We sell to the firms that build take-out robots for injection moulding, and they keep asking for a small pneumatic sprue gripper. It has to pull the sprue and runner from the open mould and tell the robot that it has them. If a sprue stays behind, the mould closes on it. A "got it" signal from jaws that shut on nothing is the worst fault. I want it as a ready set, with its own adjustable mount on a short length of frame profile.

Sprues are 3 to 9 mm thick and still warm, runners weigh up to 0.1 kg, and the pull out of the mould is 20 N. At 6 bar we need 49 N closing force, both jaws added, 11 mm clear of the housing. The jaws should reach 25 mm beyond it. The robot offers 3 to 7 bar through one 4 mm tube that is either fed or vented; vented, the jaws must open. The signal is 24 V PNP on a three-pin M8 plug. Keep the gripper within 120 mm long with its air connection, 50 mm wide open and 25 mm thick, hose aside, and the whole set under 500 g. Setters want 110 mm of adjustment along the profile, 35 mm across, 35 mm in height, 160° of tilt, and free turn and roll. Pushed end-on into a runner, it should give 15 mm at no more than 20 N.

It must fit what customers own: 25 mm profile with 6 mm slots and M5 nuts, brackets with 14.3 mm holes for M14 x 1 stems, clamps for a 10 mm post 15 mm long, M5 air fittings, and two M4 screws 16 mm apart. Plan on 1,500 sets a year at about 120 euros each to make. They run day and night, a pick every 20 seconds, and should last a year without new parts.

# The design

**What the pull does to a long thin mount**

The grip point lies 25 mm beyond the jaw pivots. From the tilt axis that is up to 73 mm, so a 20 N pull puts 20 × 73 = 1.5 N m on the tilt joint, and the same twist on the stem when the head is turned aside. With the stem at its highest, the grip is about 200 mm above the bracket, which sees 20 × 200 = 4.0 N m. One pick every 20 s is about 1.6 million a year, or 3.2 million jaw strokes with the empty check before each, so springs and pivots must be sized for fatigue and wear.

**Two pistons across the body**

One tube that is fed or vented means air closes the jaws and a spring opens them. Parallel jaws would need slides in a dusty place; pivoted jaws need one dowel each, which also suits the price.

A single piston along the body could spread the jaw tails with a cone. For the same work it needs about 7.5 mm of stroke, a cone as long and an 8 mm piston: 23 mm of length, plus another sliding face. A cross bore takes 12 mm. I put two pistons back to back in it, each pushing one tail outward.

At 6 bar a 12 mm bore gives 0.6 × 113 = 68 N. Seal drag takes about 1.5 N. The tail lever is about 14 mm on a thin sprue, and the opening spring pushes back with up to 20 N at 7 mm. Each jaw keeps (66.5 × 14 − 20 × 7) / 25 = 32 N, or 63 N for both, before friction in pads, pistons and pivots. A 10 mm bore would leave about 40 N, so 12 mm stays. The body is 15 mm thick, with 1.5 mm of wall beside the bore.

**Knowing that a sprue is there**

The jaws are not coupled, so they can follow a sprue that stands off centre. A switch on one piston would therefore say little: that piston can stop anywhere. The signal has to come from the gripping face.

One jaw carries a hinged, toothed insert, 3 mm thick, that stands 2 mm proud at the tip. A sprue presses it flush. A screw head on its back then moves about 1.4 mm, from 2 to 0.6 mm off an inductive sensor. The insert has travel left when flush, so the jaw's own teeth take the grip. When the jaws shut empty, the insert enters a groove in the other jaw, 2.4 mm wide and 2.8 mm deep, and is meant to stay out.

For the insert's full 3 mm the groove would have to be 4.2 mm wide, and a thin sprue lying along the jaws could sink into it unseen. So the insert's edge is thinned to 1.2 mm. A 3 mm sprue then sinks in by only 1.5 − √(1.5² − 1.2²) = 0.6 mm and still presses the insert.

**Jaws, body and pistons**

Both jaws are 42CrMo4, 7 mm thick, with sixteen teeth at 1.8 mm pitch. Milling teeth, toe and spring peg from solid would cost too much for the price aim, so they are investment cast; pivots, slots and seats are machined. The teeth are to be hardened, which the model doesn't state yet.

The body is milled 6061 with the 10 mm post turned on it. At 1,500 a year I don't want a casting die for a part whose bore, post and pin holes need cutting anyway. The pistons are turned acetal, which slides on the anodised bore. A toe on each jaw lands on the body at 15° of swing, with the seal still 0.5 mm inside the straight bore.

**A stem that gives but keeps its aim**

A rigid stem would pass the robot's overrun into the bracket. Instead an 8 mm stainless rod slides 20 mm inside the M14 x 1 sleeve, between an acetal bush at the top and a bronze one at the bottom. Their outer ends span 59 mm. At the top bush the rod sees 20 × 144 / 49 = 59 MPa. The rod head's 5 mm spigot is weaker: 20 × 84 / 12 = 140 MPa before its notch, so its fatigue must be worked out.

The rod stands 68.5 mm above its flange for the sake of the tilt. At 160° the jaws reach about 75.5 mm below the tilt axis. With the stem low, that axis is 77 mm above the bracket's screw heads. A rod 23 mm shorter would leave 54 mm, and the jaws would meet the bracket.

The spring gives 8 N at rest and 14.7 N at full stroke. Its stress there is 8 × 14.7 × 8.7 / (π × 0.8³) × 1.13 = 720 MPa. The wire's grade isn't named yet; the swing from 390 MPa has to be checked against its fatigue limit.

Two flats on the rod's shank run in the bronze bush with 0.03 mm of play and hold the aim within 0.4°. The bush is a press fit in the sleeve, and that fit alone resists the 1.5 N m, or 20 × 90 = 1.8 N m at the jaws' tips. My guess of 2 N m at its loosest doesn't show that it holds: the least interference, 0.02 mm, needs a sum for a warm stem, and the bush a pin if it slips.

**Aiming by separate screws**

A ball joint would aim with one screw but lose every angle when loosened. I keep the settings apart:

- An M6 screw clamps the rod head's blade against the elbow. At 6 N m it pulls about 5 kN, and 5,000 × 0.12 × 4.9 mm = 2.9 N m holds the tilt.
- An M5 screw closes the elbow's slit on the post for roll.
- Two thin nuts lock stem height and turn.
- Two M5 screws lock the bracket both along and across the profile.

**The bracket**

It is a flat 3 mm plate, laser-cut because that needs no tooling. Its neck is 25.3 mm wide, so beside the stem hole 11 mm of width is left. If that section took the whole moment, it would see 4,000 / 16.5 = 242 MPa; with a 24 mm neck it would be 275 MPa. S355 stands that once; 5052 aluminium of the same size would bend. Over 1.6 million pulls a year a laser-cut edge bears only about 125 MPa, so before release the nuts' share must be shown to be enough, or the plate made thicker. Part of the moment goes round through the nuts, so I expect it to bear about 35 N across the jaws. In a crash with the jaws pointing up from the stem it should bend first, and it is a cheap part to replace.

**Bought parts, air and lead**

Seals, dowels, spring pins, screws, nuts, sensor and banjo fitting are bought. Air enters through the post; the second M5 port, on the front, is plugged. The sensor lead makes a slack loop to a tie in one of the M4 holes, then hangs free with the tube. A customer who needs both holes cuts that tie out and binds the lead to the air tube, beside the fitting, with a plain tie in the box, which isn't in the model yet.

**Assembly and service**

The insert, its spring, pins and sensor go into their jaw first. Pistons enter the body from the flanks, then each jaw and its dowel. One small cover shuts both dowels in.

In the stem, the bronze bush is pressed in from above; spring and rod drop in after it, followed by the acetal bush and a screwed collar. The rod head is wider than the collar's hole, so it is bonded and pinned on last. Unscrewing the collar frees rod and spring.

**Check against the brief**

- Closing force, 49 N: to be tested. Friction may take 22% of the 63 N; the greased pads and pivots decide it.
- 20 N pull: to be tested. Along the tooth ridges it needs a grip factor of 20 / 49 = 0.41, so the teeth must bite. At 3 bar only about 25 N of closing force is left before friction. Less 22% that is 20 N, which needs a factor of 1: missed there. Question to the buyer: can every robot hold 6 bar?
- Runner of 0.1 kg: its 1 N of weight is well below that pull; to be tested with it.
- Sprues of 3 to 9 mm: met from 7 mm beyond the housing for a sprue that lies across the jaws. A 3 mm one that lies along them spans the 2.4 mm groove; whether a warm one can still wedge in it is to be tested on thin sprues. So is its hold on the other side: it fits the sensor jaw's 3.3 mm slot, where only the insert's 1.2 mm edge bears it, about 0.3 mm below flush. Missed for a 3 mm one that lies along the jaws more than 1.5 + 0.6 = 2.1 mm off their middle: it passes beside that edge and is held without a signal, so the robot must keep the mould open. Question to the buyer: do such thin sprues come to lie along the jaws? If so, insert and groove must be redrawn. Nearer in, a 9 mm sprue doesn't fit and the signal isn't sure.
- No signal when empty: missed at the worst side play. The cheeks guide each jaw over 23 mm, so its tip can stray 0.13 × 40 / 23 = 0.23 mm. Both jaws and the insert's own 0.15 mm use up the 0.6 mm beside it, and the groove's edge can then press it in. The jaws must fit closer or the insert's edge be thinner. Dust can hold it pressed in too; to be confirmed by test. Before each pick the robot must shut the jaws empty and see the signal off, or stop: that also shows up a groove packed with dust.
- Opens when vented: met. The spring gives about 6 N at each piston against 1.5 N of seal drag. Loss of air also drops the sprue, so the robot needs a non-return valve ahead of its venting valve, and a fence in case the tube tears. If the signal goes off before the sprue is clear of the mould, the robot must keep the mould open. The set's instructions must make valve, fence and both signal checks conditions of use.
- Supply and signal: met, with one 4 mm tube, 24 V PNP and a three-pin M8 plug.
- Jaw reach: met, 28.7 mm.
- Gripper size: met, at 104 mm long, 43 mm wide over the sensor's screw and about 20 mm thick over the lead tie.
- Mass: met by estimate, 430 g.
- Adjustment: met, with 130 mm along, 42 mm across and 40 mm in height. Tilt is met with the stem set high, at 184°, or about 6° less with the sensor toward the stem. It is also met with the stem low and turned toward the profile: at 160° the jaws are still about 1.5 mm above the bracket's screws. That holds with the rod at rest. A 20 N pull along the jaws, then 24° off the stem, puts 20 × cos 24° = 18 N on the rod against the spring's 8 N, and the jaws land on the screws. To pick in that pose, the stem must be set at least the rod's 20 mm stroke higher. Turn and roll have no stops of their own; the lines limit them, and so does the stem when the jaws hang beside it.
- Give: met with the jaws pointing straight up from the stem, 20 mm at about 16.5 N with bush friction. Missed with the elbow turned well aside or back down, because the rod yields only into the sleeve. Question to the buyer: is it worth a heavier elbow with the sprung rod beyond it?
- Customers' interfaces: met, with M5 nuts in 6.2 mm slots, a 14.3 mm hole for M14 x 1, a 9.97 x 15 mm post, M5 ports and 4.3 mm holes 16 mm apart. Where both M4 holes are needed, the plain tie still to be added takes over the lead.
- A year without new parts: to be tested. Nothing draws the body's cheeks together, so each jaw keeps a little side play from the start. The empty checks also knock the teeth together 1.6 million times a year; the test must show that they still bite.
- 120 euros: not costed. The cast jaws, laser-cut bracket and bought small parts serve it; quotes for 1,500 sets have to show it.

**To do before release**

1. Prove both signal checks, air valve and fence.
2. Settle the 6 bar with the buyer.
3. Settle the give with the buyer too: the model that follows has no sprung rod beyond the elbow.
4. Fit the jaws closer or thin the insert's edge, so that empty jaws give no signal, and ask the buyer about thin sprues along the jaws.
5. Work out the fatigue of bracket, spigot and stem spring, and the bronze bush's hold in a warm sleeve.

design.py (build123d, millimetres) builds the pieces and their assembly, and ends with product, the parts list, where each made piece names the folder of its shop programs. Its other words: bodies: what moves as one, the first standing still; joins: how the copies of a body hold; joints: a tree, each at 0 in the pose drawn; after: joints that move first; holds_by: the pair that keeps a setting, or hand, or load; stops: copies that meet at the end of a range; followers: pushed along until they touch; springs: their two ends; cables: drawn only; order: each copy with the way it comes from, and how far; show: about six seconds of the product at work; stands: false if it is held, hung or bolted down; mounted: what a wall, door or bench holds; comes_out: pulls right out; along: threaded on before the wire is fixed; part_of: the larger machine; carries: the load of its use; yearly: how many are made in a year; spec: the ratings, loads, sizes and flows of such a product; turn: leaves its place by turning; drives: what moves each axis; tools: tool points with their payload; tolerances: datums, sizes and fits that matter, by piece. Part 1 of 2:

FILE: design.py
"""Miniature pneumatic sprue gripper with a sensing jaw, on a sprung elbow stem, a bracket and a slotted profile."""
from math import acos, atan, cos, degrees, hypot, pi, radians, sin, sqrt, tan

from build123d import *


UP = (Align.CENTER, Align.CENTER, Align.MIN)
DOWN = (Align.CENTER, Align.CENTER, Align.MAX)
DRILL_CONE = tan(radians(31))  # height of a 118 degree point for each mm of radius

# Settings made by hand
STEM_TURN = 20
ELBOW_TILT = 16
STEM_X = 61  # from the profile's slot to the stem
RAIL_FRONT = -80  # from the bracket to the profile's near end
SLEEVE_Z = 14.5

# Slotted profile 25 x 25, slot 6
RAIL = 25
RAIL_LENGTH = 174
RAIL_R = 1.5
SLOT_MOUTH = 6.2
SLOT_LIP = 2
SLOT_ROOM, SLOT_WALL, SLOT_DEPTH = 11.4, 3.3, 7.5
CORE_HOLE, CORNER_HOLE, CORNER_PITCH = 5, 3.3, 18
CAP_T = 3
PEG_W, PEG_GRIP, PEG_LEAD = 3, 3, 2
RIB_D = CORNER_HOLE + 0.3  # each square peg's corners are its crush ribs

# Bracket, clamp plate and slot nuts. The bracket is the weakest link: it bears 35 N across the jaws, and bends first in a crash.
BRACKET_T = 3
BRACKET_W, NECK_W = 30, 25.3
BRACKET_TAIL, SHOULDER_AT, NECK_AT = -91, -33.5, -28  # from the stem
BRACKET_R = 1.5
STEM_HOLE = 14.3
SCREW_PITCH = 15
M5_CLEAR = 5.5
SLOT_FROM, SLOT_TO = -85, -43  # centres of the slots' ends, from the stem
PLATE_W, PLATE_L, PLATE_T, PLATE_R = 12, 28, 2, 1
LOCK_WASHER_T = 1.2
NUT_LONG, NUT_SHORT = 14.5, 5.5  # a slot nut's ends, from its thread
NUT_W, NUT_T, NUT_NECK_W, NUT_NECK_H = 10.6, 3.6, 5.8, 1.5
SLEEVE_NUT_AF, SLEEVE_NUT_T, SLEEVE_NUT_TURN = 17, 3, 18

# Sleeve, collar and the rod's two bushes, which span 59 mm at every stroke. Bushes and spring are packed with PTFE grease.
# The collar holds the guide bush down (2 N m, removable threadlocker); with it unscrewed, rod and spring lift out.
SLEEVE_D, SLEEVE_PITCH, SLEEVE_THREAD = 14, 1, 49
NOSE_D, NOSE_PITCH, NOSE_LENGTH = 13, 0.75, 7
RELIEF_D, RELIEF_W = 12, 1.5
SLEEVE_BORE, SLEEVE_FLOOR, SEAT_D = 10, 8, 9.5  # both bushes' seats are reamed H7 in one chucking
REAM_STOCK, UNREAMED = 0.2, 0.8
SLEEVE_LIP, SLEEVE_HOLE = 1.5, 7.6  # the lower bush's shoulder
SLEEVE_LENGTH = SLEEVE_THREAD + NOSE_LENGTH
COLLAR_D, COLLAR_H, COLLAR_AF, COLLAR_FLAT_H = 15, 11.8, 14, 3
COLLAR_LIP, COLLAR_HOLE, COLLAR_RELIEF = 3.5, 10.6, 13.2
BUSH_D, BUSH_SEAT, BUSH_BORE = SLEEVE_BORE - 0.03, 4, 8
BUSH_FLANGE_D, BUSH_FLANGE_T = 12, 1.5
BUSH_BOSS_D, BUSH_BOSS_H = 10.4, 3.2
LOWER_BUSH_D, LOWER_BUSH_L, LOWER_BUSH_LEAD = SEAT_D + 0.05, 7, 1.2  # h7, pressed in dry: this fit keeps the rod from turning; its bore is sized with a mandrel afterwards
LOWER_BUSH_BORE, LOWER_BUSH_AF = 7, 5  # its two flats keep the rod's aim within 0.4 degrees

# Rod and rod head. The rod's flange carries the spring and stops on the guide bush; the ends of its flats stop on the lower bush.
ROD_D, ROD_LENGTH = BUSH_BORE - 0.05, 68.5  # above the flange; so long that the jaws clear the bracket's screws at 160 degrees of tilt, with the stem low
ROD_STROKE = 20  # the shank then stands so far out of the sleeve's lower end
ROD_FLANGE_D, ROD_FLANGE_T, ROD_RELIEF_D, ROD_RELIEF_W = 9.4, 1.5, 7.7, 1
SHANK_D, SHANK_AF = LOWER_BUSH_BORE - 0.03, LOWER_BUSH_AF - 0.03
SHANK_LEAD, SHANK_RUN_OUT, SPRING_GUIDE_D, CENTRE_D = 1.3, 2, 7.5, 2.5
SOCKET_D, SOCKET_DEPTH, SOCKET_DRILL, SOCKET_DRILL_DEPTH = 5, 11, 4.8, 12
CROSS_PIN_D, CROSS_PIN_L, CROSS_PIN_AT = 1.5, 8, 2.5  # below the rod's top
HEAD_D, HEAD_BASE, BLADE_T, HEAD_PIVOT = 14, 2.5, 6, 11
SPIGOT_D, SPIGOT_LENGTH = SOCKET_D - 0.03, 10  # bonded with retaining compound and pinned
M6_CLEAR, PIVOT_WASHER_T, PIVOT_KNURL = 6.2, 1.6, 30

# Elbow
ELBOW_H, ELBOW_W, ELBOW_ARM, ELBOW_END_R, ELBOW_EDGE = 16, 18, 24, 5, 0.4
ELBOW_STEP = 9.5  # from the pivot to the end of the clamp's free half
SLIT = 1
CLAMP_SCREW_AT, CLAMP_CBORE_D, CLAMP_CBORE_DEPTH = 13.8, 9.6, 5.3
CLAMP_BORE = 10  # H7, for the standard 10 mm post
EDGE = 0.3

# Gripper body; heights are from its base
BODY_W, BODY_T, BODY_L = 26, 15, 42
NOSE_T, NOSE_R = 11.4, 9
FACE_L, FACE_R = 36, 6
BODY_EDGE, NOSE_EDGE = 0.6, 0.4
NOSE_EDGE_FROM = 35.5  # where a cutter clears the raised face
NECK_D, NECK_H = 12.5, 8
POST_D, POST_L = CLAMP_BORE - 0.03, 15  # standard 10 x 15 mounting post
MOUNT_D, MOUNT_PITCH, MOUNT_Z = 4.3, 16, 4
PORT_TAP_DEPTH, PORT_DRILL_DEPTH = 6.2, 8  # M5 x 0.8 air ports
AIRWAY_D = 3
BORE_D, BORE_Z = 12, 14.5
BORE_MOUTH = 12.6  # lets the seals pass the jaw slot's edges
JAW_SLOT, FORK_LEAD = 7.15, 0.4  # 0.13 of side play on a plated jaw; no screw draws the cheeks together
CORE_W, CORE_TOP = 18, 22.3  # what the jaw slot leaves round the bore
PIVOT_X, PIVOT_Z, PIVOT_D = 8, 28, 3  # under the pin cover
# Each pin is a push fit, shut in between its seat and the cover. To fit it, a tapered pilot through the knock-out hole holds the jaw in line.
PIVOT_L, PIVOT_SEAT, KNOCK_OUT_D = 12, 13.7, 2.4
COVER_L, COVER_W, COVER_T, COVER_PLAY = 23.2, 9.6, 1.5, 0.5
COVER_HOLE, COVER_HEAD, COVER_SCREW_L = 2.7, 4.7, 5  # the screw holds in the front cheek alone

# Pistons and their lip seals
PISTON_D, PISTON_L = BORE_D - 0.1, 7.9
PIP_D, PIP_H = 4, 0.7
GROOVE_AT, GROOVE_W, GROOVE_D = 1.8, 2.3, 9
SEAL_H, SEAL_WEB, SEAL_LIP, SEAL_FLARE = 2, 0.9, 0.4, 0.15
PISTON_SKIRT, PISTON_NOSE_D = 6.4, 5.5
PISTON_X = 0.1

# Jaws. Each is drawn shut, about its pivot, x outward; sizes marked "open" hold in the open position.
# They are not coupled and don't centre themselves: they follow a sprue that stands off centre in its mould.
JAW_T = 7
JAW_SWING = 15
PLAIN_LEAN, SENSOR_LEAN = 15, 11  # of the toothed faces when open
JAW_FACE, JAW_TIP = 7.9, 42.7  # from the pivot to the teeth's tips, and to the jaw's end
TOOTH_PITCH, TOOTH_DEPTH, TEETH = 1.8, 0.5, 16
JAW_HOLE = 3.05  # honed and greased
TAIL_END, TAIL_OUT = 17.5, 4.2  # open
PAD_R, PAD_ARM = 3.2, 15  # open; the piston pushes here, on grease
LAND, LAND_TOP = 4.6, 11.8  # open; the inner edge between the cheeks
TOE, TOE_H, TOE_LAND = 7, 1, 0.8  # open; it lands on the body at full swing, before the seal can leave the bore
KNEE_OUT, KNEE_AT, KNEE_R, TIP_R = 8.8, 20, 60, 2.5  # open
SPRING_AT, SPRING_SEAT, SPRING_NOTCH_W = 7, 2.5, 7.4  # open; the notch widens toward its mouth, so that the spring bends clear of it
SPRING_PEG_D, SPRING_PEG_TIP, SPRING_PEG_L = 4.8, 3.6, 2.5  # centres the spring's end
GROOVE_FOR_INSERT_W, GROOVE_FOR_INSERT_DEPTH = 2.4, 2.8  # too narrow for a 3 mm sprue to sink into
BACK_LEAN = 6  # open; the sensor's seat
NOTCH_FROM, NOTCH_TO, NOTCH_FLOOR, LIP_OUT, LIP_R = 31.3, 39.7, -1.2, 2.3, 1.2
INSERT_SLOT_W, INSERT_SLOT_DEPTH, INSERT_SLOT_FROM = 3.3, 7.8, 13.6
PIN_INSET, HINGE_AT, STOP_AT = 2.8, 16.7, 39
SPRING_PIN_D, SPRING_PIN_L = 2, 8  # only their chamfered ends stand out of the jaw

# Sensing insert and sensor. A sprue presses the insert flush, short of its stop: the jaw's own teeth take the grip, the insert only its spring.
# The gap screw's head then goes from 2 to 0.6 off the sensor, which switches at about 1.2. It is set with a depth gauge from the sensor's seat.
# Sensing zone: from 20 mm beyond the pivots (6 beyond the nose) to the tips. Nearer the insert's greased hinge a sprue gives no sure signal.
INSERT_T, INSERT_HEEL, INSERT_BACK = 3, 2.7, 2.4
INSERT_EDGE_T, INSERT_EDGE_FROM = 1.2, 0.7  # its thinned edge starts so far behind the tips of the jaw's teeth, at rest
INSERT_PROUD = 2  # how far its teeth stand before the jaw's at the tip; at the hinge they are level
HINGE_HOLE, STOP_HOLE = 2.1, 4
RETURN_AT, RETURN_POCKET_D, RETURN_POCKET_DEPTH, RETURN_NOTCH = 27.5, 2.8, 2, 1.7
TARGET_AT, TARGET_STANDS, TARGET_TAP_DEPTH, TARGET_DRILL_DEPTH = 34.5, 2.1, 3.3, 4
SENSOR_W, SENSOR_H, SENSOR_BELOW, SENSOR_ABOVE = 8, 6.3, 7, 17.5
SENSOR_SCREW_AT = 39.3  # along the jaw's back from its tail
SENSOR_PEG_AT, SENSOR_PEG_D, SENSOR_PEG_HOLE, SENSOR_PEG_DEPTH = -4.5, 1.9, 2, 2

# Air fitting, sensor lead, its tie and its plug
BANJO_D, BANJO_H, BANJO_HEAD, BANJO_THREAD = 8, 7, 2.5, 4
BARB_AT, BARB_L, BARB_BORE = 4, 11, 1.8
LEAD_D = 1.6
LEAD_BOW, PLUG_AT = (186, 154, 25), (170, 73)
TUBE_D, TUBE_TURN = 4, 61
TIE_W, TIE_T, TIE_HEAD, TIE_HEAD_H, TIE_FOOT = 2.5, 1, 5.5, 2.5, 6
PLUG_D, PLUG_BOOT, PLUG_GRIP, PLUG_NUT, PLUG_THREAD = 10, 8, 14, 7, 6  # M8 x 1, 3 pins, IEC 61076-2-104
PLUG_MOUTH, PLUG_PIN_D, PLUG_PIN_CIRCLE = 5.8, 1, 3.4

# Springs: wire, outside diameter, active coils, free length
STEM_SPRING = (0.8, 9.5, 19, 66)  # 8 N at rest, 14.7 N at the end of the stroke: 390 to 720 MPa, under the wire's fatigue limit
JAW_SPRING = (0.9, 6.8, 13, 26)  # 12.5 to 20 N; short and stout, so that it doesn't buckle between its tilting seats. It pushes each piston home against its seal
RETURN_SPRING = (0.3, 2.5, 8, 8)  # 1.6 to 2.5 N

# Sizes that follow
BRACKET_TOP = RAIL + BRACKET_T
SLEEVE_TOP = SLEEVE_Z + SLEEVE_LENGTH
ROD_Z = SLEEVE_TOP - BUSH_SEAT
ELBOW_Z = ROD_Z + ROD_LENGTH + HEAD_PIVOT
STEM_SPRING_Z = SLEEVE_Z + SLEEVE_LIP + LOWER_BUSH_L
STEM_SPRING_L = ROD_Z - ROD_FLANGE_T - STEM_SPRING_Z
SHANK_END = SLEEVE_Z - ROD_Z  # at rest it is flush with the sleeve
SHANK_FLAT_L = SLEEVE_LIP + LOWER_BUSH_L + ROD_STROKE
JAW_SPRING_L = 2 * (PIVOT_X + SPRING_SEAT)
PIN_X = PIN_INSET - JAW_FACE
SLOT_FLOOR = INSERT_SLOT_DEPTH - JAW_FACE
RETURN_SEAT = PIN_X + INSERT_BACK - RETURN_NOTCH
RETURN_SPRING_L = SLOT_FLOOR + RETURN_POCKET_DEPTH - RETURN_SEAT
TAIL_IN = CORE_W / 2 - PIVOT_X
PAD_OUT = PISTON_X + PISTON_L + PAD_R - PIVOT_X
TOE_DROP = (PIVOT_Z - CORE_TOP - TOE * sin(radians(JAW_SWING))) / cos(radians(JAW_SWING))
SOLE_DROP = TOE_DROP + TOE_LAND * tan(radians(JAW_SWING))
PISTON_STROKE = PAD_ARM * sin(radians(JAW_SWING)) - PAD_OUT * (1 - cos(radians(JAW_SWING)))
TIE_LEAD_AT = TIE_HEAD_H + LEAD_D / 2 + 0.2
INSERT_FLUSH = degrees(INSERT_PROUD / (JAW_TIP - HINGE_AT))
INSERT_SWING = degrees((STOP_HOLE - SPRING_PIN_D) / (STOP_AT - HINGE_AT))


def turned(x, y, angle):
    """A point turned about the origin; it takes a jaw's open sizes to its shut ones."""
    a = radians(angle)
    return x * cos(a) - y * sin(a), x * sin(a) + y * cos(a)


def half_section(points):
    """The (radius, z) outline of a round piece, as a sketch to revolve about z."""
    with BuildSketch(Plane.XZ) as section:
        Polygon(*points, align=None)
    return section.sketch


def blind_hole(diameter, depth):
    """The (radius, z) outline of a drilled hole that starts at z = 0 and runs along +z."""
    return [(0, 0), (diameter / 2, 0), (diameter / 2, depth), (0, depth + diameter / 2 * DRILL_CONE)]


def drilled(diameter, depth, at, along):
    """The room that a drill leaves."""
    with BuildPart() as hole:
        revolve(half_section(blind_hole(diameter, depth)), Axis.Z)
    return Plane(at, z_dir=along).location * hole.part


def corners(sketch, *points):
    """The sketch's corners that lie nearest to these points."""
    return [sketch.vertices().sort_by_distance((*p, 0))[0] for p in points]


def teeth(count):
    """A row of teeth up to the jaw's end."""
    return [(TOOTH_DEPTH * (k % 2) - JAW_FACE, JAW_TIP - (count - k / 2) * TOOTH_PITCH) for k in range(2 * count + 1)]


# Profile and bracket


def rail_outline():
    """Corners (x, y, radius) of the profile's section."""
    top, mouth, room = RAIL / 2, SLOT_MOUTH / 2, SLOT_ROOM / 2
    lip, knee, floor = top - SLOT_LIP, top - SLOT_LIP - SLOT_WALL, top - SLOT_DEPTH
    half = [(mouth, top, 0.5), (mouth, lip, 0.4), (room, lip, 0.4), (room, knee, 0.5), (room - knee + floor, floor, 0.5)]
    side = [(top, top, RAIL_R), *half, *[(-x, y, r) for x, y, r in reversed(half)]]
    return [(*turned(x, y, angle), r) for angle in (0, 90, 180, 270) for x, y, r in side]


def make_rail():
    outline = rail_outline()
    with BuildPart() as rail:
        with BuildSketch() as section:
            Polygon(*[(x, y) for x, y, _ in outline], align=None)
            for radius in {r for _, _, r in outline}:
                fillet(corners(section, *[(x, y) for x, y, r in outline if r == radius]), radius)
            Circle(CORE_HOLE / 2, mode=Mode.SUBTRACT)
            with GridLocations(CORNER_PITCH, CORNER_PITCH, 2, 2):
                Circle(CORNER_HOLE / 2, mode=Mode.SUBTRACT)
        extrude(amount=RAIL_LENGTH)
    return rail.part


def make_end_cap():
    with BuildPart() as peg:
        with BuildSketch():
            Rectangle(PEG_W, PEG_W)
        extrude(amount=PEG_GRIP + PEG_LEAD, taper=1)
        revolve(half_section([(0, 0), (RIB_D / 2, 0), (RIB_D / 2, PEG_GRIP), (PEG_W / 2 - EDGE, PEG_GRIP + PEG_LEAD),
                              (0, PEG_GRIP + PEG_LEAD)]), Axis.Z, mode=Mode.INTERSECT)
    with BuildPart() as cap:
        with BuildSketch():
            RectangleRounded(RAIL, RAIL, RAIL_R)
        extrude(amount=-CAP_T, taper=1)
        fillet(cap.edges().group_by(Axis.Z)[0], 0.8)
        with GridLocations(CORNER_PITCH, CORNER_PITCH, 2, 2):
            add(peg.part)
    return cap.part


def make_bracket():
    with BuildPart() as bracket:
        with BuildSketch() as blank:
            side = [(0, NECK_W / 2), (NECK_AT, NECK_W / 2), (SHOULDER_AT, BRACKET_W / 2), (BRACKET_TAIL, BRACKET_W / 2)]
            Polygon(*side, *[(x, -y) for x, y in reversed(side)], align=None)
            Circle(NECK_W / 2)
            fillet(blank.vertices().filter_by_position(Axis.X, SHOULDER_AT, NECK_AT), 2 * BRACKET_R)
            fillet(blank.vertices().group_by(Axis.X)[0], BRACKET_R)
            Circle(STEM_HOLE / 2, mode=Mode.SUBTRACT)
            with Locations(((SLOT_FROM + SLOT_TO) / 2, 0)), GridLocations(0, SCREW_PITCH, 1, 2):
                SlotCenterToCenter(SLOT_TO - SLOT_FROM, M5_CLEAR, mode=Mode.SUBTRACT)
        extrude(amount=BRACKET_T)
    return bracket.part


def make_clamp_plate():
    with BuildPart() as plate:
        with BuildSketch():
            RectangleRounded(PLATE_W, PLATE_L, PLATE_R)
            with GridLocations(0, SCREW_PITCH, 1, 2):
                Circle(M5_CLEAR / 2, mode=Mode.SUBTRACT)
        extrude(amount=PLATE_T)
    return plate.part


# Stem


def make_sleeve():
    outer, nose, relief = SLEEVE_D / 2, NOSE_D / 2, RELIEF_D / 2
    with BuildPart() as sleeve:
        revolve(half_section([
            (SLEEVE_HOLE / 2, 0.5), (SLEEVE_HOLE / 2 + 0.5, 0), (outer - 0.7, 0), (outer, 0.7), (outer, SLEEVE_THREAD), (relief, SLEEVE_THREAD),
            (relief, SLEEVE_THREAD + RELIEF_W), (nose, SLEEVE_THREAD + RELIEF_W), (nose, SLEEVE_LENGTH - 0.5), (nose - 0.5, SLEEVE_LENGTH),
            (SLEEVE_HOLE / 2, SLEEVE_LENGTH)]), Axis.Z)
        with Locations((0, 0, SLEEVE_LENGTH)):
            for diameter, floor in ((SLEEVE_BORE, SLEEVE_FLOOR), (SEAT_D, SLEEVE_LIP)):
                Hole((diameter - REAM_STOCK) / 2, SLEEVE_LENGTH - floor)
                Hole(diameter / 2, SLEEVE_LENGTH - floor - UNREAMED)
        chamfer(sleeve.faces().sort_by(Axis.Z)[-1].inner_wires()[0].edges(), EDGE)
    return sleeve.part


def make_collar():
    lip = COLLAR_H - COLLAR_LIP
    with BuildPart() as collar:
        Cylinder(COLLAR_D / 2, COLLAR_H, align=UP)
        chamfer(collar.edges().group_by(Axis.Z)[-1], 0.5)
        chamfer(collar.edges().group_by(Axis.Z)[0], EDGE)
        revolve(half_section([
            (0, 0), (NOSE_D / 2, 0), (NOSE_D / 2, lip - RELIEF_W), (COLLAR_RELIEF / 2, lip - RELIEF_W), (COLLAR_RELIEF / 2, lip),
            (COLLAR_HOLE / 2, lip), (COLLAR_HOLE / 2, COLLAR_H - 0.5), (COLLAR_HOLE / 2 + 0.5, COLLAR_H), (0, COLLAR_H)]), Axis.Z, mode=Mode.SUBTRACT)
        # spanner flats
        with Locations((0, 0, COLLAR_H)), PolarLocations(COLLAR_AF / 2, 2, 90):
            Box(COLLAR_D, COLLAR_D, COLLAR_FLAT_H, align=(Align.MIN, Align.CENTER, Align.MAX), mode=Mode.SUBTRACT)
    return collar.part


def make_guide_bush():
    with BuildPart() as bush:
        Cylinder(BUSH_D / 2, BUSH_SEAT, align=DOWN)
        chamfer(bush.edges().group_by(Axis.Z)[0], EDGE)
        Cylinder(BUSH_FLANGE_D / 2, BUSH_FLANGE_T, align=UP)
        Cylinder(BUSH_BOSS_D / 2, BUSH_FLANGE_T + BUSH_BOSS_H, align=UP)
        chamfer(bush.edges().group_by(Axis.Z)[-1], EDGE)
        with Locations((0, 0, -BUSH_SEAT)), Locations(Rot(180, 0, 0)):
            CounterSinkHole(BUSH_BORE / 2, BUSH_BORE / 2 + EDGE / 2, counter_sink_angle=90)
    return bush.part


def make_lower_bush():
    outer = LOWER_BUSH_D / 2
    with BuildPart() as bush:
        revolve(half_section([(0, 0), (outer - EDGE, 0), (outer, LOWER_BUSH_LEAD), (outer, LOWER_BUSH_L), (0, LOWER_BUSH_L)]), Axis.Z)
        with BuildSketch():
            Circle(LOWER_BUSH_BORE / 2)
            Rectangle(LOWER_BUSH_AF, LOWER_BUSH_D, mode=Mode.INTERSECT)
        extrude(amount=LOWER_BUSH_L, mode=Mode.SUBTRACT)
    return bush.part


def make_rod():
    """z = 0 is the top of its flange. The shank's cone leads its flats into the lower bush."""
    socket = drilled(SOCKET_DRILL, SOCKET_DRILL_DEPTH, (0, 0, ROD_LENGTH), (0, 0, -1))
    rod_r, relief, flange, guide, shank = ROD_D / 2, ROD_RELIEF_D / 2, ROD_FLANGE_D / 2, SPRING_GUIDE_D / 2, SHANK_D / 2
    journal_end = SHANK_END + SHANK_FLAT_L + SHANK_RUN_OUT
    with BuildPart() as rod:
        revolve(half_section([
            (0, SHANK_END + CENTRE_D / 2), (CENTRE_D / 2, SHANK_END), (shank - SHANK_LEAD, SHANK_END), (shank, SHANK_END + SHANK_LEAD), (shank, journal_end),
            (guide, journal_end + SHANK_RUN_OUT), (guide, -ROD_FLANGE_T), (flange, -ROD_FLANGE_T), (flange, 0), (relief, 0), (relief, ROD_RELIEF_W),
            (rod_r, ROD_RELIEF_W), (rod_r, ROD_LENGTH - EDGE), (rod_r - EDGE, ROD_LENGTH), (0, ROD_LENGTH)]), Axis.Z)
        with Locations((0, 0, SHANK_END)), PolarLocations(SHANK_AF / 2, 2):
            Box(SHANK_D, SHANK_D, SHANK_FLAT_L, align=(Align.MIN, Align.CENTER, Align.MIN), mode=Mode.SUBTRACT)
        add(socket, mode=Mode.SUBTRACT)
        with Locations((0, 0, ROD_LENGTH)):
            CounterSinkHole(SOCKET_D / 2, SOCKET_D / 2 + EDGE, SOCKET_DEPTH, 90)
        with Locations(Plane.XZ), Locations((0, ROD_LENGTH - CROSS_PIN_AT)):
            Cylinder(CROSS_PIN_D / 2, BUSH_BORE, mode=Mode.SUBTRACT)
    return rod.part


def make_rod_head():
    """A ball-ended round, milled to a blade."""
    with BuildPart() as head:
        with BuildSketch(Plane.XZ) as section:
            Rectangle(HEAD_D / 2, HEAD_PIVOT, align=(Align.MIN, Align.MIN))
            chamfer(corners(section, (HEAD_D / 2, 0)), 0.5)
            with Locations((0, HEAD_PIVOT)):
                Circle(HEAD_D / 2)
            split(bisect_by=Plane.YZ)
        revolve(axis=Axis.Z)
        with Locations((0, 0, HEAD_BASE)), PolarLocations(BLADE_T / 2, 2, 90):
            Box(HEAD_D, HEAD_D, HEAD_PIVOT + HEAD_D, align=(Align.MIN, Align.CENTER, Align.MIN), mode=Mode.SUBTRACT)
        Cylinder(SPIGOT_D / 2, SPIGOT_LENGTH, align=DOWN)
        chamfer(head.edges().group_by(Axis.Z)[0], 0.5)
        with Locations(Plane.XZ):
            with Locations((0, HEAD_PIVOT)):
                Cylinder(M6_CLEAR / 2, HEAD_D, mode=Mode.SUBTRACT)
            with Locations((0, -CROSS_PIN_AT)):
                Cylinder(CROSS_PIN_D / 2, HEAD_D, mode=Mode.SUBTRACT)
    return head.part


def make_elbow():
    """About its pivot; the ear's face and the slit's back are at y = 0."""
    half = ELBOW_W / 2
    with BuildPart() as elbow:
        with BuildSketch(Plane.XZ):
            Circle(ELBOW_H / 2)
            Rectangle(ELBOW_ARM + half, ELBOW_H, align=(Align.MIN, Align.CENTER))
        extrude(amount=half, both=True)
        with Locations((ELBOW_STEP, 0, 0)):
            Box(ELBOW_ARM, half, ELBOW_H, align=(Align.MAX, Align.MAX, Align.CENTER), mode=Mode.SUBTRACT)
        chamfer(elbow.edges().group_by(Axis.Y)[0] + elbow.edges().group_by(Axis.Y)[-1], ELBOW_EDGE)
        with BuildSketch() as plan, Locations((ELBOW_ARM + half, 0)):
            Rectangle(2 * ELBOW_ARM, ELBOW_W, align=(Align.MAX, Align.CENTER))
            fillet(plan.vertices().group_by(Axis.X)[-1], ELBOW_END_R)
        extrude(amount=ELBOW_H, both=True, mode=Mode.INTERSECT)
        with Locations((ELBOW_STEP, 0, 0)):
            Box(ELBOW_ARM - ELBOW_STEP, SLIT, ELBOW_H, align=(Align.MIN, Align.MAX, Align.CENTER), mode=Mode.SUBTRACT)
        with Locations((ELBOW_ARM, 0, ELBOW_H / 2)):
            CounterSinkHole(CLAMP_BORE / 2, CLAMP_BORE / 2 + EDGE, counter_sink_angle=90)
        with Locations(Plane.XZ):
            Cylinder(6 / 2, half, align=DOWN, mode=Mode.SUBTRACT)
            with Locations((CLAMP_SCREW_AT, 0)):
                Cylinder(5 / 2, half, align=DOWN, mode=Mode.SUBTRACT)
        with Locations(Plane.XZ.offset(half)), Locations((CLAMP_SCREW_AT, 0)):
            CounterBoreHole(M5_CLEAR / 2, CLAMP_CBORE_D / 2, CLAMP_CBORE_DEPTH, half)
    return elbow.part


# Gripper


def round_topped(length, radius):
    """The body's outline from its base, as seen on its broad face."""
    with BuildSketch() as outline:
        Rectangle(BODY_W, length, align=(Align.CENTER, Align.MIN))
        fillet(outline.vertices().group_by(Axis.Y)[-1], radius)
    return outline.sketch


def make_body():
    front, post_end = Plane.XZ.offset(BODY_T / 2), -NECK_H - POST_L
    ports = [drilled(4.2, PORT_DRILL_DEPTH, (0, 0, post_end), (0, 0, 1)), drilled(4.2, PORT_DRILL_DEPTH, (0, -BODY_T / 2, MOUNT_Z), (0, 1, 0))]
    plates = []
    for length, radius, thickness, edge in ((FACE_L, FACE_R, BODY_T, BODY_EDGE), (BODY_L, NOSE_R, NOSE_T, NOSE_EDGE)):
        with BuildPart() as plate:
            extrude(Plane.XZ * round_topped(length, radius), amount=thickness / 2, both=True)
            rims = plate.edges().group_by(Axis.Y)
            chamfer([e for e in rims[0] + rims[-1] if e.center().Z > edge], edge)
        plates.append(plate.part)
    with BuildPart() as body:
        extrude(Plane.XZ * round_topped(BODY_L, NOSE_R), amount=NOSE_T / 2, both=True)
        split(bisect_by=Plane.XY.offset(NOSE_EDGE_FROM), keep=Keep.BOTTOM)
        add(plates)
        Cylinder(NECK_D / 2, NECK_H, align=DOWN)
        Cylinder(POST_D / 2, NECK_H + POST_L, align=DOWN)
        chamfer(body.edges().group_by(Axis.Z)[0], 0.8)
        # jaw slot: over the nose and down both flanks into the bore
        with BuildSketch(Plane.XZ):
            with Locations((0, BORE_Z)):
                Rectangle(BODY_W, BODY_L, align=(Align.CENTER, Align.MIN))
                Rectangle(CORE_W, CORE_TOP - BORE_Z, align=(Align.CENTER, Align.MIN), mode=Mode.SUBTRACT)
        extrude(amount=JAW_SLOT / 2, both=True, mode=Mode.SUBTRACT)
        # lead-in for the jaws, along both flanks
        with BuildSketch(Plane.XY.offset(BORE_Z)), PolarLocations(BODY_W / 2 - FORK_LEAD, 2):
            Polygon((0, -JAW_SLOT / 2), (FORK_LEAD, -JAW_SLOT / 2 - FORK_LEAD), (FORK_LEAD, JAW_SLOT / 2 + FORK_LEAD), (0, JAW_SLOT / 2), align=None)
        extrude(amount=BODY_L, mode=Mode.SUBTRACT)
        # cylinder bore, with a lead-in for the seals at each flank
        for side in (1, -1):
            with Locations(Plane((side * CORE_W / 2, 0, BORE_Z), z_dir=(side, 0, 0))):
                CounterSinkHole(BORE_D / 2, BORE_MOUTH / 2, CORE_W / 2, 60)
        # air ports and the way between them and the bore
        add(ports, mode=Mode.SUBTRACT)
        with Locations((0, 0, post_end)):
            Cylinder(5 / 2, PORT_TAP_DEPTH, align=UP, mode=Mode.SUBTRACT)
            Cylinder(AIRWAY_D / 2, BORE_Z - post_end, align=UP, mode=Mode.SUBTRACT)
        with Locations(front):
            with Locations((0, MOUNT_Z)):
                Cylinder(5 / 2, PORT_TAP_DEPTH, align=DOWN, mode=Mode.SUBTRACT)
                with GridLocations(MOUNT_PITCH, 0, 2, 1):
                    Hole(MOUNT_D / 2, BODY_T)
            with Locations((0, PIVOT_Z)):
                Hole(2.5 / 2, BODY_T / 2)
                with GridLocations(2 * PIVOT_X, 0, 2, 1):
                    CounterBoreHole(KNOCK_OUT_D / 2, PIVOT_D / 2, PIVOT_SEAT, BODY_T)
        # recess for the pin cover, and lead-ins for the pins in its floor
        with BuildSketch(front), Locations((0, PIVOT_Z)):
            SlotOverall(COVER_L + COVER_PLAY, COVER_W + COVER_PLAY)
        extrude(amount=-COVER_T, mode=Mode.SUBTRACT)
        with Locations(front.offset(-COVER_T)), Locations((0, PIVOT_Z)), GridLocations(2 * PIVOT_X, 0, 2, 1):
            CounterSinkHole(PIVOT_D / 2, PIVOT_D / 2 + EDGE, COVER_T, 90)
    return body.part


def make_pin_cover():
    with BuildPart() as cover:
        with BuildSketch():
            SlotOverall(COVER_L, COVER_W)
        extrude(amount=COVER_T)
        with Locations((0, 0, COVER_T)):
            CounterSinkHole(COVER_HOLE / 2, COVER_HEAD / 2, counter_sink_angle=90)
    return cover.part


def make_piston():
    """The pip keeps the two pistons apart so that air gets between them; the nose pushes the jaw's tail."""
    outer, root = PISTON_D / 2, GROOVE_D / 2
    with BuildPart() as piston:
        revolve(half_section([
            (0, 0), (PIP_D / 2, 0), (PIP_D / 2 + PIP_H, PIP_H), (outer - EDGE, PIP_H), (outer, PIP_H + EDGE), (outer, GROOVE_AT), (root, GROOVE_AT),
            (root, GROOVE_AT + GROOVE_W), (outer, GROOVE_AT + GROOVE_W), (outer, PISTON_SKIRT), (PISTON_NOSE_D / 2, PISTON_L), (0, PISTON_L)]), Axis.Z)
    return piston.part


JAW_SIDES = [Plane.XY.offset(JAW_T / 2), Plane.XY.rotated((180, 0, 0)).offset(JAW_T / 2)]


def jaw_outline(lean, finger, rounds):
    """A jaw's side view: tail, pad, toe and spring notch are alike on both; finger runs from the toothed face round to the back."""
    toe = [(TOE_LAND - TOE, -SOLE_DROP), (-TOE, -TOE_DROP), (-TOE, TOE_H - TOE_DROP), (-LAND, TOE_H - TOE_DROP + TOE - LAND)]
    low, high = SPRING_AT - SPRING_NOTCH_W / 2, SPRING_AT + SPRING_NOTCH_W / 2
    notch = [(-LAND, low - EDGE), (SPRING_SEAT, low), (SPRING_SEAT, high), (-LAND, LAND_TOP)]
    root = [(TAIL_OUT, -TAIL_END), (TAIL_IN, -TAIL_END), (TAIL_IN, -SOLE_DROP), *toe, *notch]
    root = [turned(x, y, lean) for x, y in root]
    with BuildSketch() as outline:
        Polygon(*reversed(root + finger), align=None)
        with BuildSketch(mode=Mode.PRIVATE) as pad:
            with Locations((PAD_OUT, -PAD_ARM)):
                Circle(PAD_R)
            with Locations((TAIL_IN, -PAD_ARM)):
                Rectangle(PAD_R, 2 * PAD_R, align=(Align.MAX, Align.CENTER), mode=Mode.INTERSECT)
        add(pad.sketch, rotation=lean)
        fillet(corners(outline, root[0], root[2]), 0.8)
        fillet(corners(outline, *root[-len(notch):]), 0.5)
        for point, radius in rounds:
            fillet(corners(outline, point), radius)
    return outline.sketch


def jaw_blank(outline, lean, thickness):
    """The outline as it is cast, with the peg for the opening spring."""
    with BuildPart() as blank:
        extrude(outline, amount=thickness / 2, both=True)
        with Locations(Plane((*turned(SPRING_SEAT, SPRING_AT, lean), 0), z_dir=(*turned(-1, 0, lean), 0))):
            Cone(SPRING_PEG_D / 2, SPRING_PEG_TIP / 2, SPRING_PEG_L, align=UP)
    return blank.part


def plain_jaw_outline():
    knee = turned(KNEE_OUT, KNEE_AT, PLAIN_LEAN)
    tip = (knee[0] - (JAW_TIP - knee[1]) * tan(radians(PLAIN_LEAN)), JAW_TIP)
    face = teeth(TEETH)
    return jaw_outline(PLAIN_LEAN, [*face, tip, knee], [(knee, KNEE_R), (tip, TIP_R)])


def make_plain_jaw():
    blank = jaw_blank(plain_jaw_outline(), PLAIN_LEAN, JAW_T)
    with BuildPart() as jaw:
        add(blank)
        with Locations(*JAW_SIDES):
            CounterSinkHole(JAW_HOLE / 2, JAW_HOLE / 2 + EDGE, JAW_T / 2, 90)
        # the sensing insert enters this groove when the jaws shut empty, and gives no signal
        with BuildSketch(Plane.YZ.offset(-JAW_FACE)):
            SlotCenterPoint((JAW_TIP, 0), (INSERT_SLOT_FROM, 0), GROOVE_FOR_INSERT_W)
        extrude(amount=GROOVE_FOR_INSERT_DEPTH, mode=Mode.SUBTRACT)
    return jaw.part


def on_back(along):
    """A point on the sensor jaw's straight back, so far from its tail."""
    x, y = turned(0, along, -BACK_LEAN)
    return turned(TAIL_OUT + x, y - TAIL_END, SENSOR_LEAN)


BACK_OUT = (*turned(1, 0, SENSOR_LEAN - BACK_LEAN), 0)
BACK_ALONG = (*turned(0, 1, SENSOR_LEAN - BACK_LEAN), 0)


def sensor_jaw_outline():
    back = on_back((NOTCH_FROM - on_back(0)[1]) / BACK_ALONG[1])
    notch = [(NOTCH_FLOOR, NOTCH_TO), (NOTCH_FLOOR, NOTCH_FROM)]
    face = teeth(TEETH)
    finger = [*face, (LIP_OUT, JAW_TIP), (LIP_OUT, NOTCH_TO), *notch, back]
    return jaw_outline(SENSOR_LEAN, finger, [((LIP_OUT, JAW_TIP), LIP_R), *[(p, 0.5) for p in notch]])


def make_sensor_jaw():
    blank = jaw_blank(sensor_jaw_outline(), SENSOR_LEAN, JAW_T)
    peg_hole = drilled(SENSOR_PEG_HOLE, SENSOR_PEG_DEPTH, (*on_back(SENSOR_SCREW_AT + SENSOR_PEG_AT), 0), -Vector(BACK_OUT))
    with BuildPart() as jaw:
        add(blank)
        with Locations(*JAW_SIDES):
            CounterSinkHole(JAW_HOLE / 2, JAW_HOLE / 2 + EDGE, JAW_T / 2, 90)
        with Locations(JAW_SIDES[0]), Locations((PIN_X, HINGE_AT), (PIN_X, STOP_AT)):
            CounterSinkHole(SPRING_PIN_D / 2, SPRING_PIN_D / 2 + EDGE, JAW_T, 90)
        add(peg_hole, mode=Mode.SUBTRACT)
        # slot for the insert; it opens into the notch, where the gap screw faces the sensor
        with BuildSketch(Plane.YZ.offset(-JAW_FACE)):
            SlotCenterPoint((JAW_TIP, 0), (INSERT_SLOT_FROM, 0), INSERT_SLOT_W)
        extrude(amount=INSERT_SLOT_DEPTH, mode=Mode.SUBTRACT)
        with Locations(Plane.YZ.offset(SLOT_FLOOR)), Locations((RETURN_AT, 0)):
            Cylinder(RETURN_POCKET_D / 2, RETURN_POCKET_DEPTH, align=UP, mode=Mode.SUBTRACT)
        with Locations(Plane((*on_back(SENSOR_SCREW_AT), 0), z_dir=BACK_OUT)):
            Hole(3 / 2, SENSOR_H)
    return jaw.part


STOP_HOLE_X = PIN_X - (STOP_HOLE - SPRING_PIN_D) / 2


def insert_outline():
    """Its teeth are the jaw's own, swung out about the hinge."""
    back, heel = PIN_X + INSERT_BACK, HINGE_AT - INSERT_HEEL
    face = [(PIN_X + u, HINGE_AT + v) for u, v in (turned(x - PIN_X, y - HINGE_AT, INSERT_FLUSH) for x, y in teeth(TEETH - 1))]
    ends = [(back, JAW_TIP), (back, heel), (TOOTH_DEPTH - JAW_FACE, heel)]
    with BuildSketch() as outline:
        Polygon(*reversed(face + ends), align=None)
        fillet(corners(outline, *ends), 1)
        with Locations((RETURN_SEAT, RETURN_AT)):
            Rectangle(RETURN_NOTCH, INSERT_T, align=(Align.MIN, Align.CENTER), mode=Mode.SUBTRACT)
    return outline.sketch


def make_insert():
    """In the sensor jaw's coordinates, at rest."""
    outline, back = insert_outline(), PIN_X + INSERT_BACK
    tap_hole = drilled(1.6, TARGET_DRILL_DEPTH, (back, TARGET_AT, 0), (-1, 0, 0))
    with BuildPart() as insert:
        extrude(outline, amount=INSERT_T / 2, both=True)
        # thinned from both sides where it enters the plain jaw's groove
        for z, away in ((INSERT_EDGE_T / 2, Align.MIN), (-INSERT_EDGE_T / 2, Align.MAX)):
            with Locations((INSERT_EDGE_FROM - JAW_FACE, 0, z)):
                Box(JAW_FACE, 2 * JAW_TIP, INSERT_T, align=(Align.MAX, Align.MIN, away), mode=Mode.SUBTRACT)
        with Locations((PIN_X, HINGE_AT)):
            Hole(HINGE_HOLE / 2)
        with Locations((STOP_HOLE_X, STOP_AT)):
            Hole(STOP_HOLE / 2)
        add(tap_hole, mode=Mode.SUBTRACT)
        with Locations(Plane.YZ.offset(back)), Locations((TARGET_AT, 0)):
            Hole(2 / 2, TARGET_TAP_DEPTH)
    return insert.part


def coil(spring, length):
    wire, outer = spring[:2]
    with BuildPart() as tube:
        Cylinder(outer / 2, length, align=UP)
        Hole(outer / 2 - wire)
    return tube.part


def make_stem_spring():
    return coil(STEM_SPRING, STEM_SPRING_L)


def make_jaw_spring():
    return coil(JAW_SPRING, JAW_SPRING_L)


def make_return_spring():
    return coil(RETURN_SPRING, RETURN_SPRING_L)


# Bought parts


def hex_socket(across_flats, top, depth):
    with BuildPart() as socket:
        with BuildSketch(Plane.XY.offset(top)):
            RegularPolygon(across_flats / 2, 6, major_radius=False)
        extrude(amount=-depth)
    return socket.part


def cap_screw(d, length, knurl=0):
    """ISO 4762; knurl: the number of flutes on its head."""
    head, key = {3: (5.5, 2.5), 5: (8.5, 4), 6: (10, 5)}[d]
    socket = hex_socket(key, d, 0.55 * d)
    with BuildPart() as screw:
        Cylinder(head / 2, d, align=UP)
        chamfer(screw.edges().group_by(Axis.Z)[-1], 0.08 * d)
        if knurl:
            with Locations((0, 0, 0.2 * d)), PolarLocations(head / 2, knurl):
                Box(EDGE, EDGE, d, rotation=(0, 0, 45), align=UP, mode=Mode.SUBTRACT)
        Cylinder(d / 2, length, align=DOWN)
        chamfer(screw.edges().group_by(Axis.Z)[0], 0.12 * d)
        add(socket, mode=Mode.SUBTRACT)
    return screw.part


def make_cover_screw():
    """ISO 7046 M2.5, cross recess"""
    with BuildPart() as screw:
        revolve(half_section([(0, 0), (0, -COVER_SCREW_L), (1, -COVER_SCREW_L), (1.25, 0.25 - COVER_SCREW_L), (1.25, 1.25 - COVER_HEAD / 2), (COVER_HEAD / 2, 0)]), Axis.Z)
        for plane in (Plane.XZ, Plane.YZ):
            with BuildSketch(plane):
                Polygon((-1.45, 0), (-0.4, -1.4), (0.4, -1.4), (1.45, 0), align=None)
            extrude(amount=0.3, both=True, mode=Mode.SUBTRACT)
    return screw.part


def make_gap_screw():
    """ISO 1207 M2 x 5; its flat head is the sensor's target."""
    with BuildPart() as screw:
        Cylinder(3.8 / 2, 1.4, align=UP)
        Cylinder(2 / 2, 5, align=DOWN)
        with Locations((0, 0, 1.4)):
            Box(0.5, 3.8, 0.6, align=DOWN, mode=Mode.SUBTRACT)
    return screw.part


def make_port_plug():
    """ISO 4026 M5 x 5"""
    socket = hex_socket(2.5, 0, 2)
    with BuildPart() as plug:
        Cylinder(5 / 2, 5, align=DOWN)
        chamfer(plug.edges().group_by(Axis.Z)[0], 0.6)
        add(socket, mode=Mode.SUBTRACT)
    return plug.part


def ring(bore, outside, thickness, gap=0):
    """A washer or, with a gap, a spring washer pressed flat or a slotted pin."""
    with BuildPart() as part:
        Cylinder(outside / 2, thickness, align=UP)
        Hole(bore / 2)
        if gap:
            Box(outside, gap, thickness, align=(Align.MIN, Align.CENTER, Align.MIN), mode=Mode.SUBTRACT)
    return part.part


def make_dowel():
    """ISO 8734 3 m6"""
    with BuildPart() as dowel:
        Cylinder(PIVOT_D / 2, PIVOT_L, align=UP)
        chamfer(dowel.edges().filter_by(GeomType.CIRCLE), 0.3)
    return dowel.part


def make_lip_seal():
    """Pneumatic U-cup 9 x 12 x 2, greased. Only its thin lips touch, at z = 0; they face the air, which spreads them. The outer lip is drawn as the bore holds it."""
    inner, outer, middle = GROOVE_D / 2 - SEAL_FLARE, BORE_D / 2, (GROOVE_D + BORE_D) / 4
    with BuildPart() as seal:
        revolve(half_section([
            (inner, 0), (inner + SEAL_LIP, 0), (middle - SEAL_FLARE, SEAL_H - SEAL_WEB), (middle + SEAL_FLARE, SEAL_H - SEAL_WEB), (outer - SEAL_LIP, 0),
            (outer, 0), (BORE_D / 2 - SEAL_FLARE, SEAL_H), (GROOVE_D / 2, SEAL_H)]), Axis.Z)
    return seal.part


def make_slot_nut():
    """For the 6 mm slot; z = 0 bears under the lips."""
    with BuildPart() as nut:
        with BuildSketch(Plane.XZ.offset(-NUT_SHORT)) as section:
            Rectangle(NUT_W, NUT_T, align=(Align.CENTER, Align.MAX))
            chamfer(section.vertices().group_by(Axis.Y)[0], 0.8)
            Rectangle(NUT_NECK_W, NUT_NECK_H, align=(Align.CENTER, Align.MIN))
        extrude(amount=NUT_SHORT + NUT_LONG)
        Hole(5 / 2)
    return nut.part


def make_sleeve_nut():
    flats, points = SLEEVE_NUT_AF / 2, SLEEVE_NUT_AF / 2 / cos(radians(30))
    bevel = (points - flats) * tan(radians(30))
    with BuildPart() as nut:
        with BuildSketch():
            RegularPolygon(points, 6)
        extrude(amount=SLEEVE_NUT_T)
        revolve(half_section([(SLEEVE_D / 2, 0), (flats - 0.1, 0), (points + 0.1, bevel), (points + 0.1, SLEEVE_NUT_T - bevel),
                              (flats - 0.1, SLEEVE_NUT_T), (SLEEVE_D / 2, SLEEVE_NUT_T)]), Axis.Z, mode=Mode.INTERSECT)
    return nut.part


def make_air_fitting():
    """Banjo, M5 x 0.8 to a barb for 4 x 2.5 tube, with its sealing washers; the thread points to -z, the barb to -y."""
    with BuildPart() as fitting:
        with BuildSketch(Plane.XY.offset(BANJO_H)):
            RegularPolygon(BANJO_D / 2, 6, major_radius=False)
        extrude(amount=BANJO_HEAD)
        chamfer(fitting.edges().group_by(Axis.Z)[-1], EDGE)
        Cylinder(BANJO_D / 2 - 0.1, BANJO_H, align=UP)
        Cylinder(5 / 2, BANJO_THREAD, align=DOWN)
        with Locations(Plane.XZ), Locations((0, BARB_AT)):
            Cylinder(2.6 / 2, BARB_L - 3, align=UP)
            with Locations((0, 0, BARB_L)):
                Cone(3.3 / 2, 2.4 / 2, 3, align=DOWN)
            Cylinder(BARB_BORE / 2, BARB_L, align=UP, mode=Mode.SUBTRACT)
        with Locations((0, 0, -BANJO_THREAD)):
            Cylinder(2.5 / 2, BANJO_THREAD + BANJO_H - 1, align=UP, mode=Mode.SUBTRACT)
    return fitting.part


def make_sensor():
    """z = 0 lies on the jaw, the origin is at its screw; it senses through that face, near its +x end."""
    with BuildPart() as sensor:
        with Locations((-SENSOR_BELOW, 0, 0)):
            Box(SENSOR_BELOW + SENSOR_ABOVE, SENSOR_W, SENSOR_H, align=(Align.MIN, Align.CENTER, Align.MIN))
        fillet(sensor.edges().filter_by(Axis.Y).group_by(Axis.Z)[-1], 1)
        chamfer(sensor.faces().filter_by(Axis.Y).edges(), 0.3)
        Hole(3.1 / 2)
        with Locations((SENSOR_PEG_AT, 0, 0)):
            Cylinder(SENSOR_PEG_D / 2, SENSOR_PEG_DEPTH - 0.6, align=DOWN)
        with Locations((SENSOR_PEG_AT, 0, SENSOR_H)):
            Box(1.5, 3, 0.4)  # lamp
    return sensor.part


def make_lead_tie():
    """Push-mount tie, pulled tight on the lead, which runs along y; its barbed foot is drawn as it sits in the hole."""
    with BuildPart() as tie:
        Box(TIE_HEAD, TIE_HEAD, TIE_HEAD_H, align=UP)
        with Locations(*[(0, 0, -TIE_FOOT * k / 3) for k in range(3)]):
            Cylinder(MOUNT_D / 2, EDGE, align=DOWN)
            with Locations((0, 0, -EDGE)):
                Cone(MOUNT_D / 2 - 0.8, MOUNT_D / 2, TIE_FOOT / 3 - EDGE, align=DOWN)
        with Locations(Plane.XZ), Locations((0, TIE_LEAD_AT)):
            Cylinder(LEAD_D / 2 + TIE_T, TIE_W)
            Cylinder(LEAD_D / 2, TIE_HEAD, mode=Mode.SUBTRACT)
    return tie.part


def make_plug():
    """Moulded on the lead, which enters its boot at z = 0. The pins' pattern keys it, and the coupling screw locks it."""
    grip, nut = PLUG_BOOT + PLUG_GRIP, PLUG_BOOT + PLUG_GRIP + PLUG_NUT
    radius, end = PLUG_D / 2, nut + PLUG_THREAD
    with BuildPart() as plug:
        revolve(half_section([
            (0, 0), (LEAD_D, 0), (radius - 2, PLUG_BOOT), (radius, PLUG_BOOT + 2), (radius, grip - 1), (radius - 1, grip), (radius, grip + 1), (radius, nut),
            (8 / 2, nut), (8 / 2, end), (PLUG_MOUTH / 2, end), (PLUG_MOUTH / 2, nut), (0, nut)]), Axis.Z)
        with Locations((0, 0, nut)), PolarLocations(PLUG_PIN_CIRCLE / 2, 3, angular_range=270):
            Cylinder(PLUG_PIN_D / 2, PLUG_THREAD - 1, align=UP)
    return plug.part

# Where the links stand
STEM = Pos(STEM_X, 0, 0) * Rot(0, 0, STEM_TURN)
ELBOW = STEM * Pos(0, BLADE_T / 2, ELBOW_Z) * Rot(0, -ELBOW_TILT, 0)
GRIP = ELBOW * Pos(ELBOW_ARM, 0, ELBOW_H / 2 + NECK_H)
FORWARD = Rot(90, 0, 0)
SIDES = (Rot(0, 0, 180), Location())  # the plain jaw's side, then the sensor jaw's
PLAIN_JAW, SENSOR_JAW = (GRIP * side * Pos(PIVOT_X, 0, PIVOT_Z) * FORWARD * Rot(0, 0, -lean) for side, lean in zip(SIDES, (PLAIN_LEAN, SENSOR_LEAN)))
PISTONS = [GRIP * side * Pos(PISTON_X, 0, BORE_Z) * Rot(0, 90, 0) for side in SIDES]
SENSOR = SENSOR_JAW * Plane((*on_back(SENSOR_SCREW_AT), 0), x_dir=BACK_ALONG, z_dir=BACK_OUT).location
FITTING = GRIP * Pos(0, 0, -NECK_H - POST_L) * Rot(180, 0, 0)
TIE = GRIP * Pos(MOUNT_PITCH / 2, BODY_T / 2, MOUNT_Z) * Rot(-90, 0, 0)  # in the spare mounting hole, from behind
BRACKET_SCREWS = [Rot(0, 0, turn) * Pos(0, -SCREW_PITCH / 2, 0) for turn in (0, 180)]
TUBE = Pos(STEM_X, 0, 0) * Rot(0, 0, TUBE_TURN)  # the air tube's bow lies in its x-z plane
PLUG = Pos(*PLUG_AT, PLUG_D / 2) * FORWARD

if __name__ == "__main__":
    end_cap, slot_nut, sleeve_nut, piston, lip_seal, dowel = make_end_cap(), make_slot_nut(), make_sleeve_nut(), make_piston(), make_lip_seal(), make_dowel()
    m5_screw, lock_washer, spring_pin = cap_screw(5, 12), ring(5.1, 9.2, LOCK_WASHER_T, 0.6), ring(1.2, SPRING_PIN_D, SPRING_PIN_L, 0.3)
    assembly = Compound(children=[
        Pos(0, RAIL_FRONT, RAIL / 2) * Rot(-90, 0, 0) * make_rail(),  # Profile-1
        Pos(0, RAIL_FRONT, RAIL / 2) * Rot(-90, 0, 0) * end_cap,  # End cap-1
        Pos(0, RAIL_FRONT + RAIL_LENGTH, RAIL / 2) * Rot(90, 0, 0) * end_cap,  # End cap-2
        *[at * Pos(0, 0, RAIL - SLOT_LIP) * slot_nut for at in BRACKET_SCREWS],  # Slot nut
        Pos(STEM_X, 0, RAIL) * make_bracket(),  # Bracket-1
        Pos(0, 0, BRACKET_TOP) * make_clamp_plate(),  # Clamp plate-1
        *[at * Pos(0, 0, BRACKET_TOP + PLATE_T) * lock_washer for at in BRACKET_SCREWS],  # Spring washer
        *[at * Pos(0, 0, BRACKET_TOP + PLATE_T + LOCK_WASHER_T) * m5_screw for at in BRACKET_SCREWS],  # Bracket screw
        *[Pos(STEM_X, 0, z) * Rot(0, 0, SLEEVE_NUT_TURN) * sleeve_nut for z in (BRACKET_TOP, RAIL - SLEEVE_NUT_T)],  # Sleeve nut
        STEM * Pos(0, 0, SLEEVE_Z) * make_sleeve(),  # Sleeve-1
        STEM * Pos(0, 0, SLEEVE_TOP) * make_guide_bush(),  # Guide bush-1
        STEM * Pos(0, 0, SLEEVE_TOP + BUSH_FLANGE_T + COLLAR_LIP - COLLAR_H) * make_collar(),  # Collar-1
        STEM * Pos(0, 0, SLEEVE_Z + SLEEVE_LIP) * make_lower_bush(),  # Lower bush-1
        STEM * Pos(0, 0, STEM_SPRING_Z) * make_stem_spring(),  # Stem spring-1
        STEM * Pos(0, 0, ROD_Z) * make_rod(),  # Rod-1
        STEM * Pos(0, 0, ROD_Z + ROD_LENGTH) * make_rod_head(),  # Rod head-1
        STEM * Pos(0, CROSS_PIN_L / 2, ROD_Z + ROD_LENGTH - CROSS_PIN_AT) * FORWARD * ring(0.9, CROSS_PIN_D, CROSS_PIN_L, 0.2),  # Cross pin-1
        ELBOW * make_elbow(),  # Elbow-1
        ELBOW * Pos(0, -BLADE_T, 0) * FORWARD * Rot(0, 0, -30) * ring(6.1, 11.8, PIVOT_WASHER_T, 0.6),  # Pivot washer-1
        ELBOW * Pos(0, -BLADE_T - PIVOT_WASHER_T, 0) * FORWARD * cap_screw(6, 16, PIVOT_KNURL),  # Pivot screw-1
        ELBOW * Pos(CLAMP_SCREW_AT, CLAMP_CBORE_DEPTH - ELBOW_W / 2, 0) * FORWARD * m5_screw,  # Clamp screw-1
        GRIP * make_body(),  # Body-1
        FITTING * make_air_fitting(),  # Air fitting-1
        GRIP * Pos(0, -BODY_T / 2, MOUNT_Z) * FORWARD * make_port_plug(),  # Port plug-1
        GRIP * Pos(0, COVER_T - BODY_T / 2, PIVOT_Z) * FORWARD * make_pin_cover(),  # Pin cover-1
        GRIP * Pos(0, -BODY_T / 2, PIVOT_Z) * FORWARD * make_cover_screw(),  # Cover screw-1
        *[GRIP * Pos(x, PIVOT_SEAT - BODY_T / 2, PIVOT_Z) * FORWARD * dowel for x in (-PIVOT_X, PIVOT_X)],  # Pivot pin
        *[at * piston for at in PISTONS],  # Piston
        *[at * Pos(0, 0, GROOVE_AT + GROOVE_W - SEAL_H) * lip_seal for at in PISTONS],  # Piston seal
        PLAIN_JAW * make_plain_jaw(),  # Plain jaw-1
        SENSOR_JAW * make_sensor_jaw(),  # Sensor jaw-1
        GRIP * Pos(-JAW_SPRING_L / 2, 0, PIVOT_Z + SPRING_AT) * Rot(0, 90, 0) * make_jaw_spring(),  # Jaw spring-1
        SENSOR_JAW * make_insert(),  # Sensing insert-1
        *[SENSOR_JAW * Pos(PIN_X, y, -SPRING_PIN_L / 2) * spring_pin for y in (HINGE_AT, STOP_AT)],  # Spring pin
        SENSOR_JAW * Pos(RETURN_SEAT, RETURN_AT, 0) * Rot(0, 90, 0) * make_return_spring(),  # Return spring-1
        SENSOR_JAW * Pos(PIN_X + INSERT_BACK + TARGET_STANDS, TARGET_AT, 0) * Rot(0, 90, 0) * make_gap_screw(),  # Gap screw-1
        SENSOR * make_sensor(),  # Sensor-1
        SENSOR * Pos(0, 0, SENSOR_H) * cap_screw(3, 10),  # Sensor screw-1
        TIE * make_lead_tie(),  # Lead tie-1
        PLUG * make_plug(),  # Sensor plug-1
    ])


def made(folder, material, finish, **more):
    return {"folder": folder, "material": material, "finish": finish, **more}


def thread(male, d, pitch, start, end):
    return [{"male": male, "d": d, "pitch": pitch, "from": [0, 0, start], "to": [0, 0, end]}]


def point(frame, *local):
    return list((frame * Pos(*local)).position)


def way(frame, *local):
    return list(((frame * Pos(*local)).position - frame.position).normalized())


def put(copies, frame, direction, travel):
    return {"put": copies.split(", "), "from": way(frame, *direction), "travel": travel}


WORLD = Location()
X, Y, Z, NX, NY, NZ = (1, 0, 0), (0, 1, 0), (0, 0, 1), (-1, 0, 0), (0, -1, 0), (0, 0, -1)
NICKEL = "#e0d6c6 nickel"
NUT_REACH = SCREW_PITCH / 2 + NUT_LONG
ALONG = [RAIL_FRONT + NUT_REACH, RAIL_FRONT + RAIL_LENGTH - NUT_REACH]
ACROSS = [-STEM_X - SLOT_TO, -STEM_X - SLOT_FROM]
COLLAR_Z = SLEEVE_TOP + BUSH_FLANGE_T + COLLAR_LIP - COLLAR_H
HEIGHT = [BRACKET_TOP + SLEEVE_NUT_T - COLLAR_Z, RAIL - SLEEVE_NUT_T - SLEEVE_Z]
NUTS_BACKED_OFF = {"upper nut": -360 * HEIGHT[0] / SLEEVE_PITCH, "lower nut": -360 * HEIGHT[1] / SLEEVE_PITCH}
SHOULDER = (sqrt(HEAD_D ** 2 - BLADE_T ** 2) / 2, HEAD_PIVOT - HEAD_BASE)  # the corner of the rod head that the ear lands on
DROOP = degrees(acos(ELBOW_H / 2 / hypot(*SHOULDER)) - atan(SHOULDER[0] / SHOULDER[1]))
TILT = [-DROOP - ELBOW_TILT, 179.7 - ELBOW_TILT]  # the plain jaw then lands on the collar
PISTON_FORCE = 0.1 * pi * BORE_D ** 2 / 4  # N for each bar
SHUT = [PISTON_STROKE * lean / JAW_SWING for lean in (PLAIN_LEAN, SENSOR_LEAN)]
GRIP_POINT = point(GRIP, 0, 0, PIVOT_Z + 25)

product = {
    "name": "Pneumatic sprue gripper with sensing jaw, elbow stem and bracket",
    "yearly": 1500,
    "pieces": {
        "Profile": made("profile", "aluminium 6063-T6", "#e4e7ee anodised"),
        "End cap": made("end_cap", "PP", "#3f8cf0 plastic"),
        "Bracket": made("bracket", "structural steel S355", "zinc steel"),
        "Clamp plate": made("clamp_plate", "mild steel S235", "zinc steel"),
        "Sleeve": made("sleeve", "aluminium 6061-T6", "black anodised", threads=thread(True, SLEEVE_D, SLEEVE_PITCH, 0, SLEEVE_THREAD)
                       + thread(True, NOSE_D, NOSE_PITCH, SLEEVE_THREAD + RELIEF_W, SLEEVE_LENGTH)),
        "Collar": made("collar", "aluminium 6061-T6", "#4aaee8 anodised", threads=thread(False, NOSE_D, NOSE_PITCH, 0, COLLAR_H - COLLAR_LIP - RELIEF_W)),
        "Guide bush": made("guide_bush", "acetal (POM)", "black plastic"),
        "Lower bush": made("lower_bush", "phosphor bronze", "bronze"),
        "Rod": made("rod", "stainless steel 303", "stainless steel"),
        "Rod head": made("rod_head", "alloy steel 42CrMo4", "#d2cdc8 nickel"),
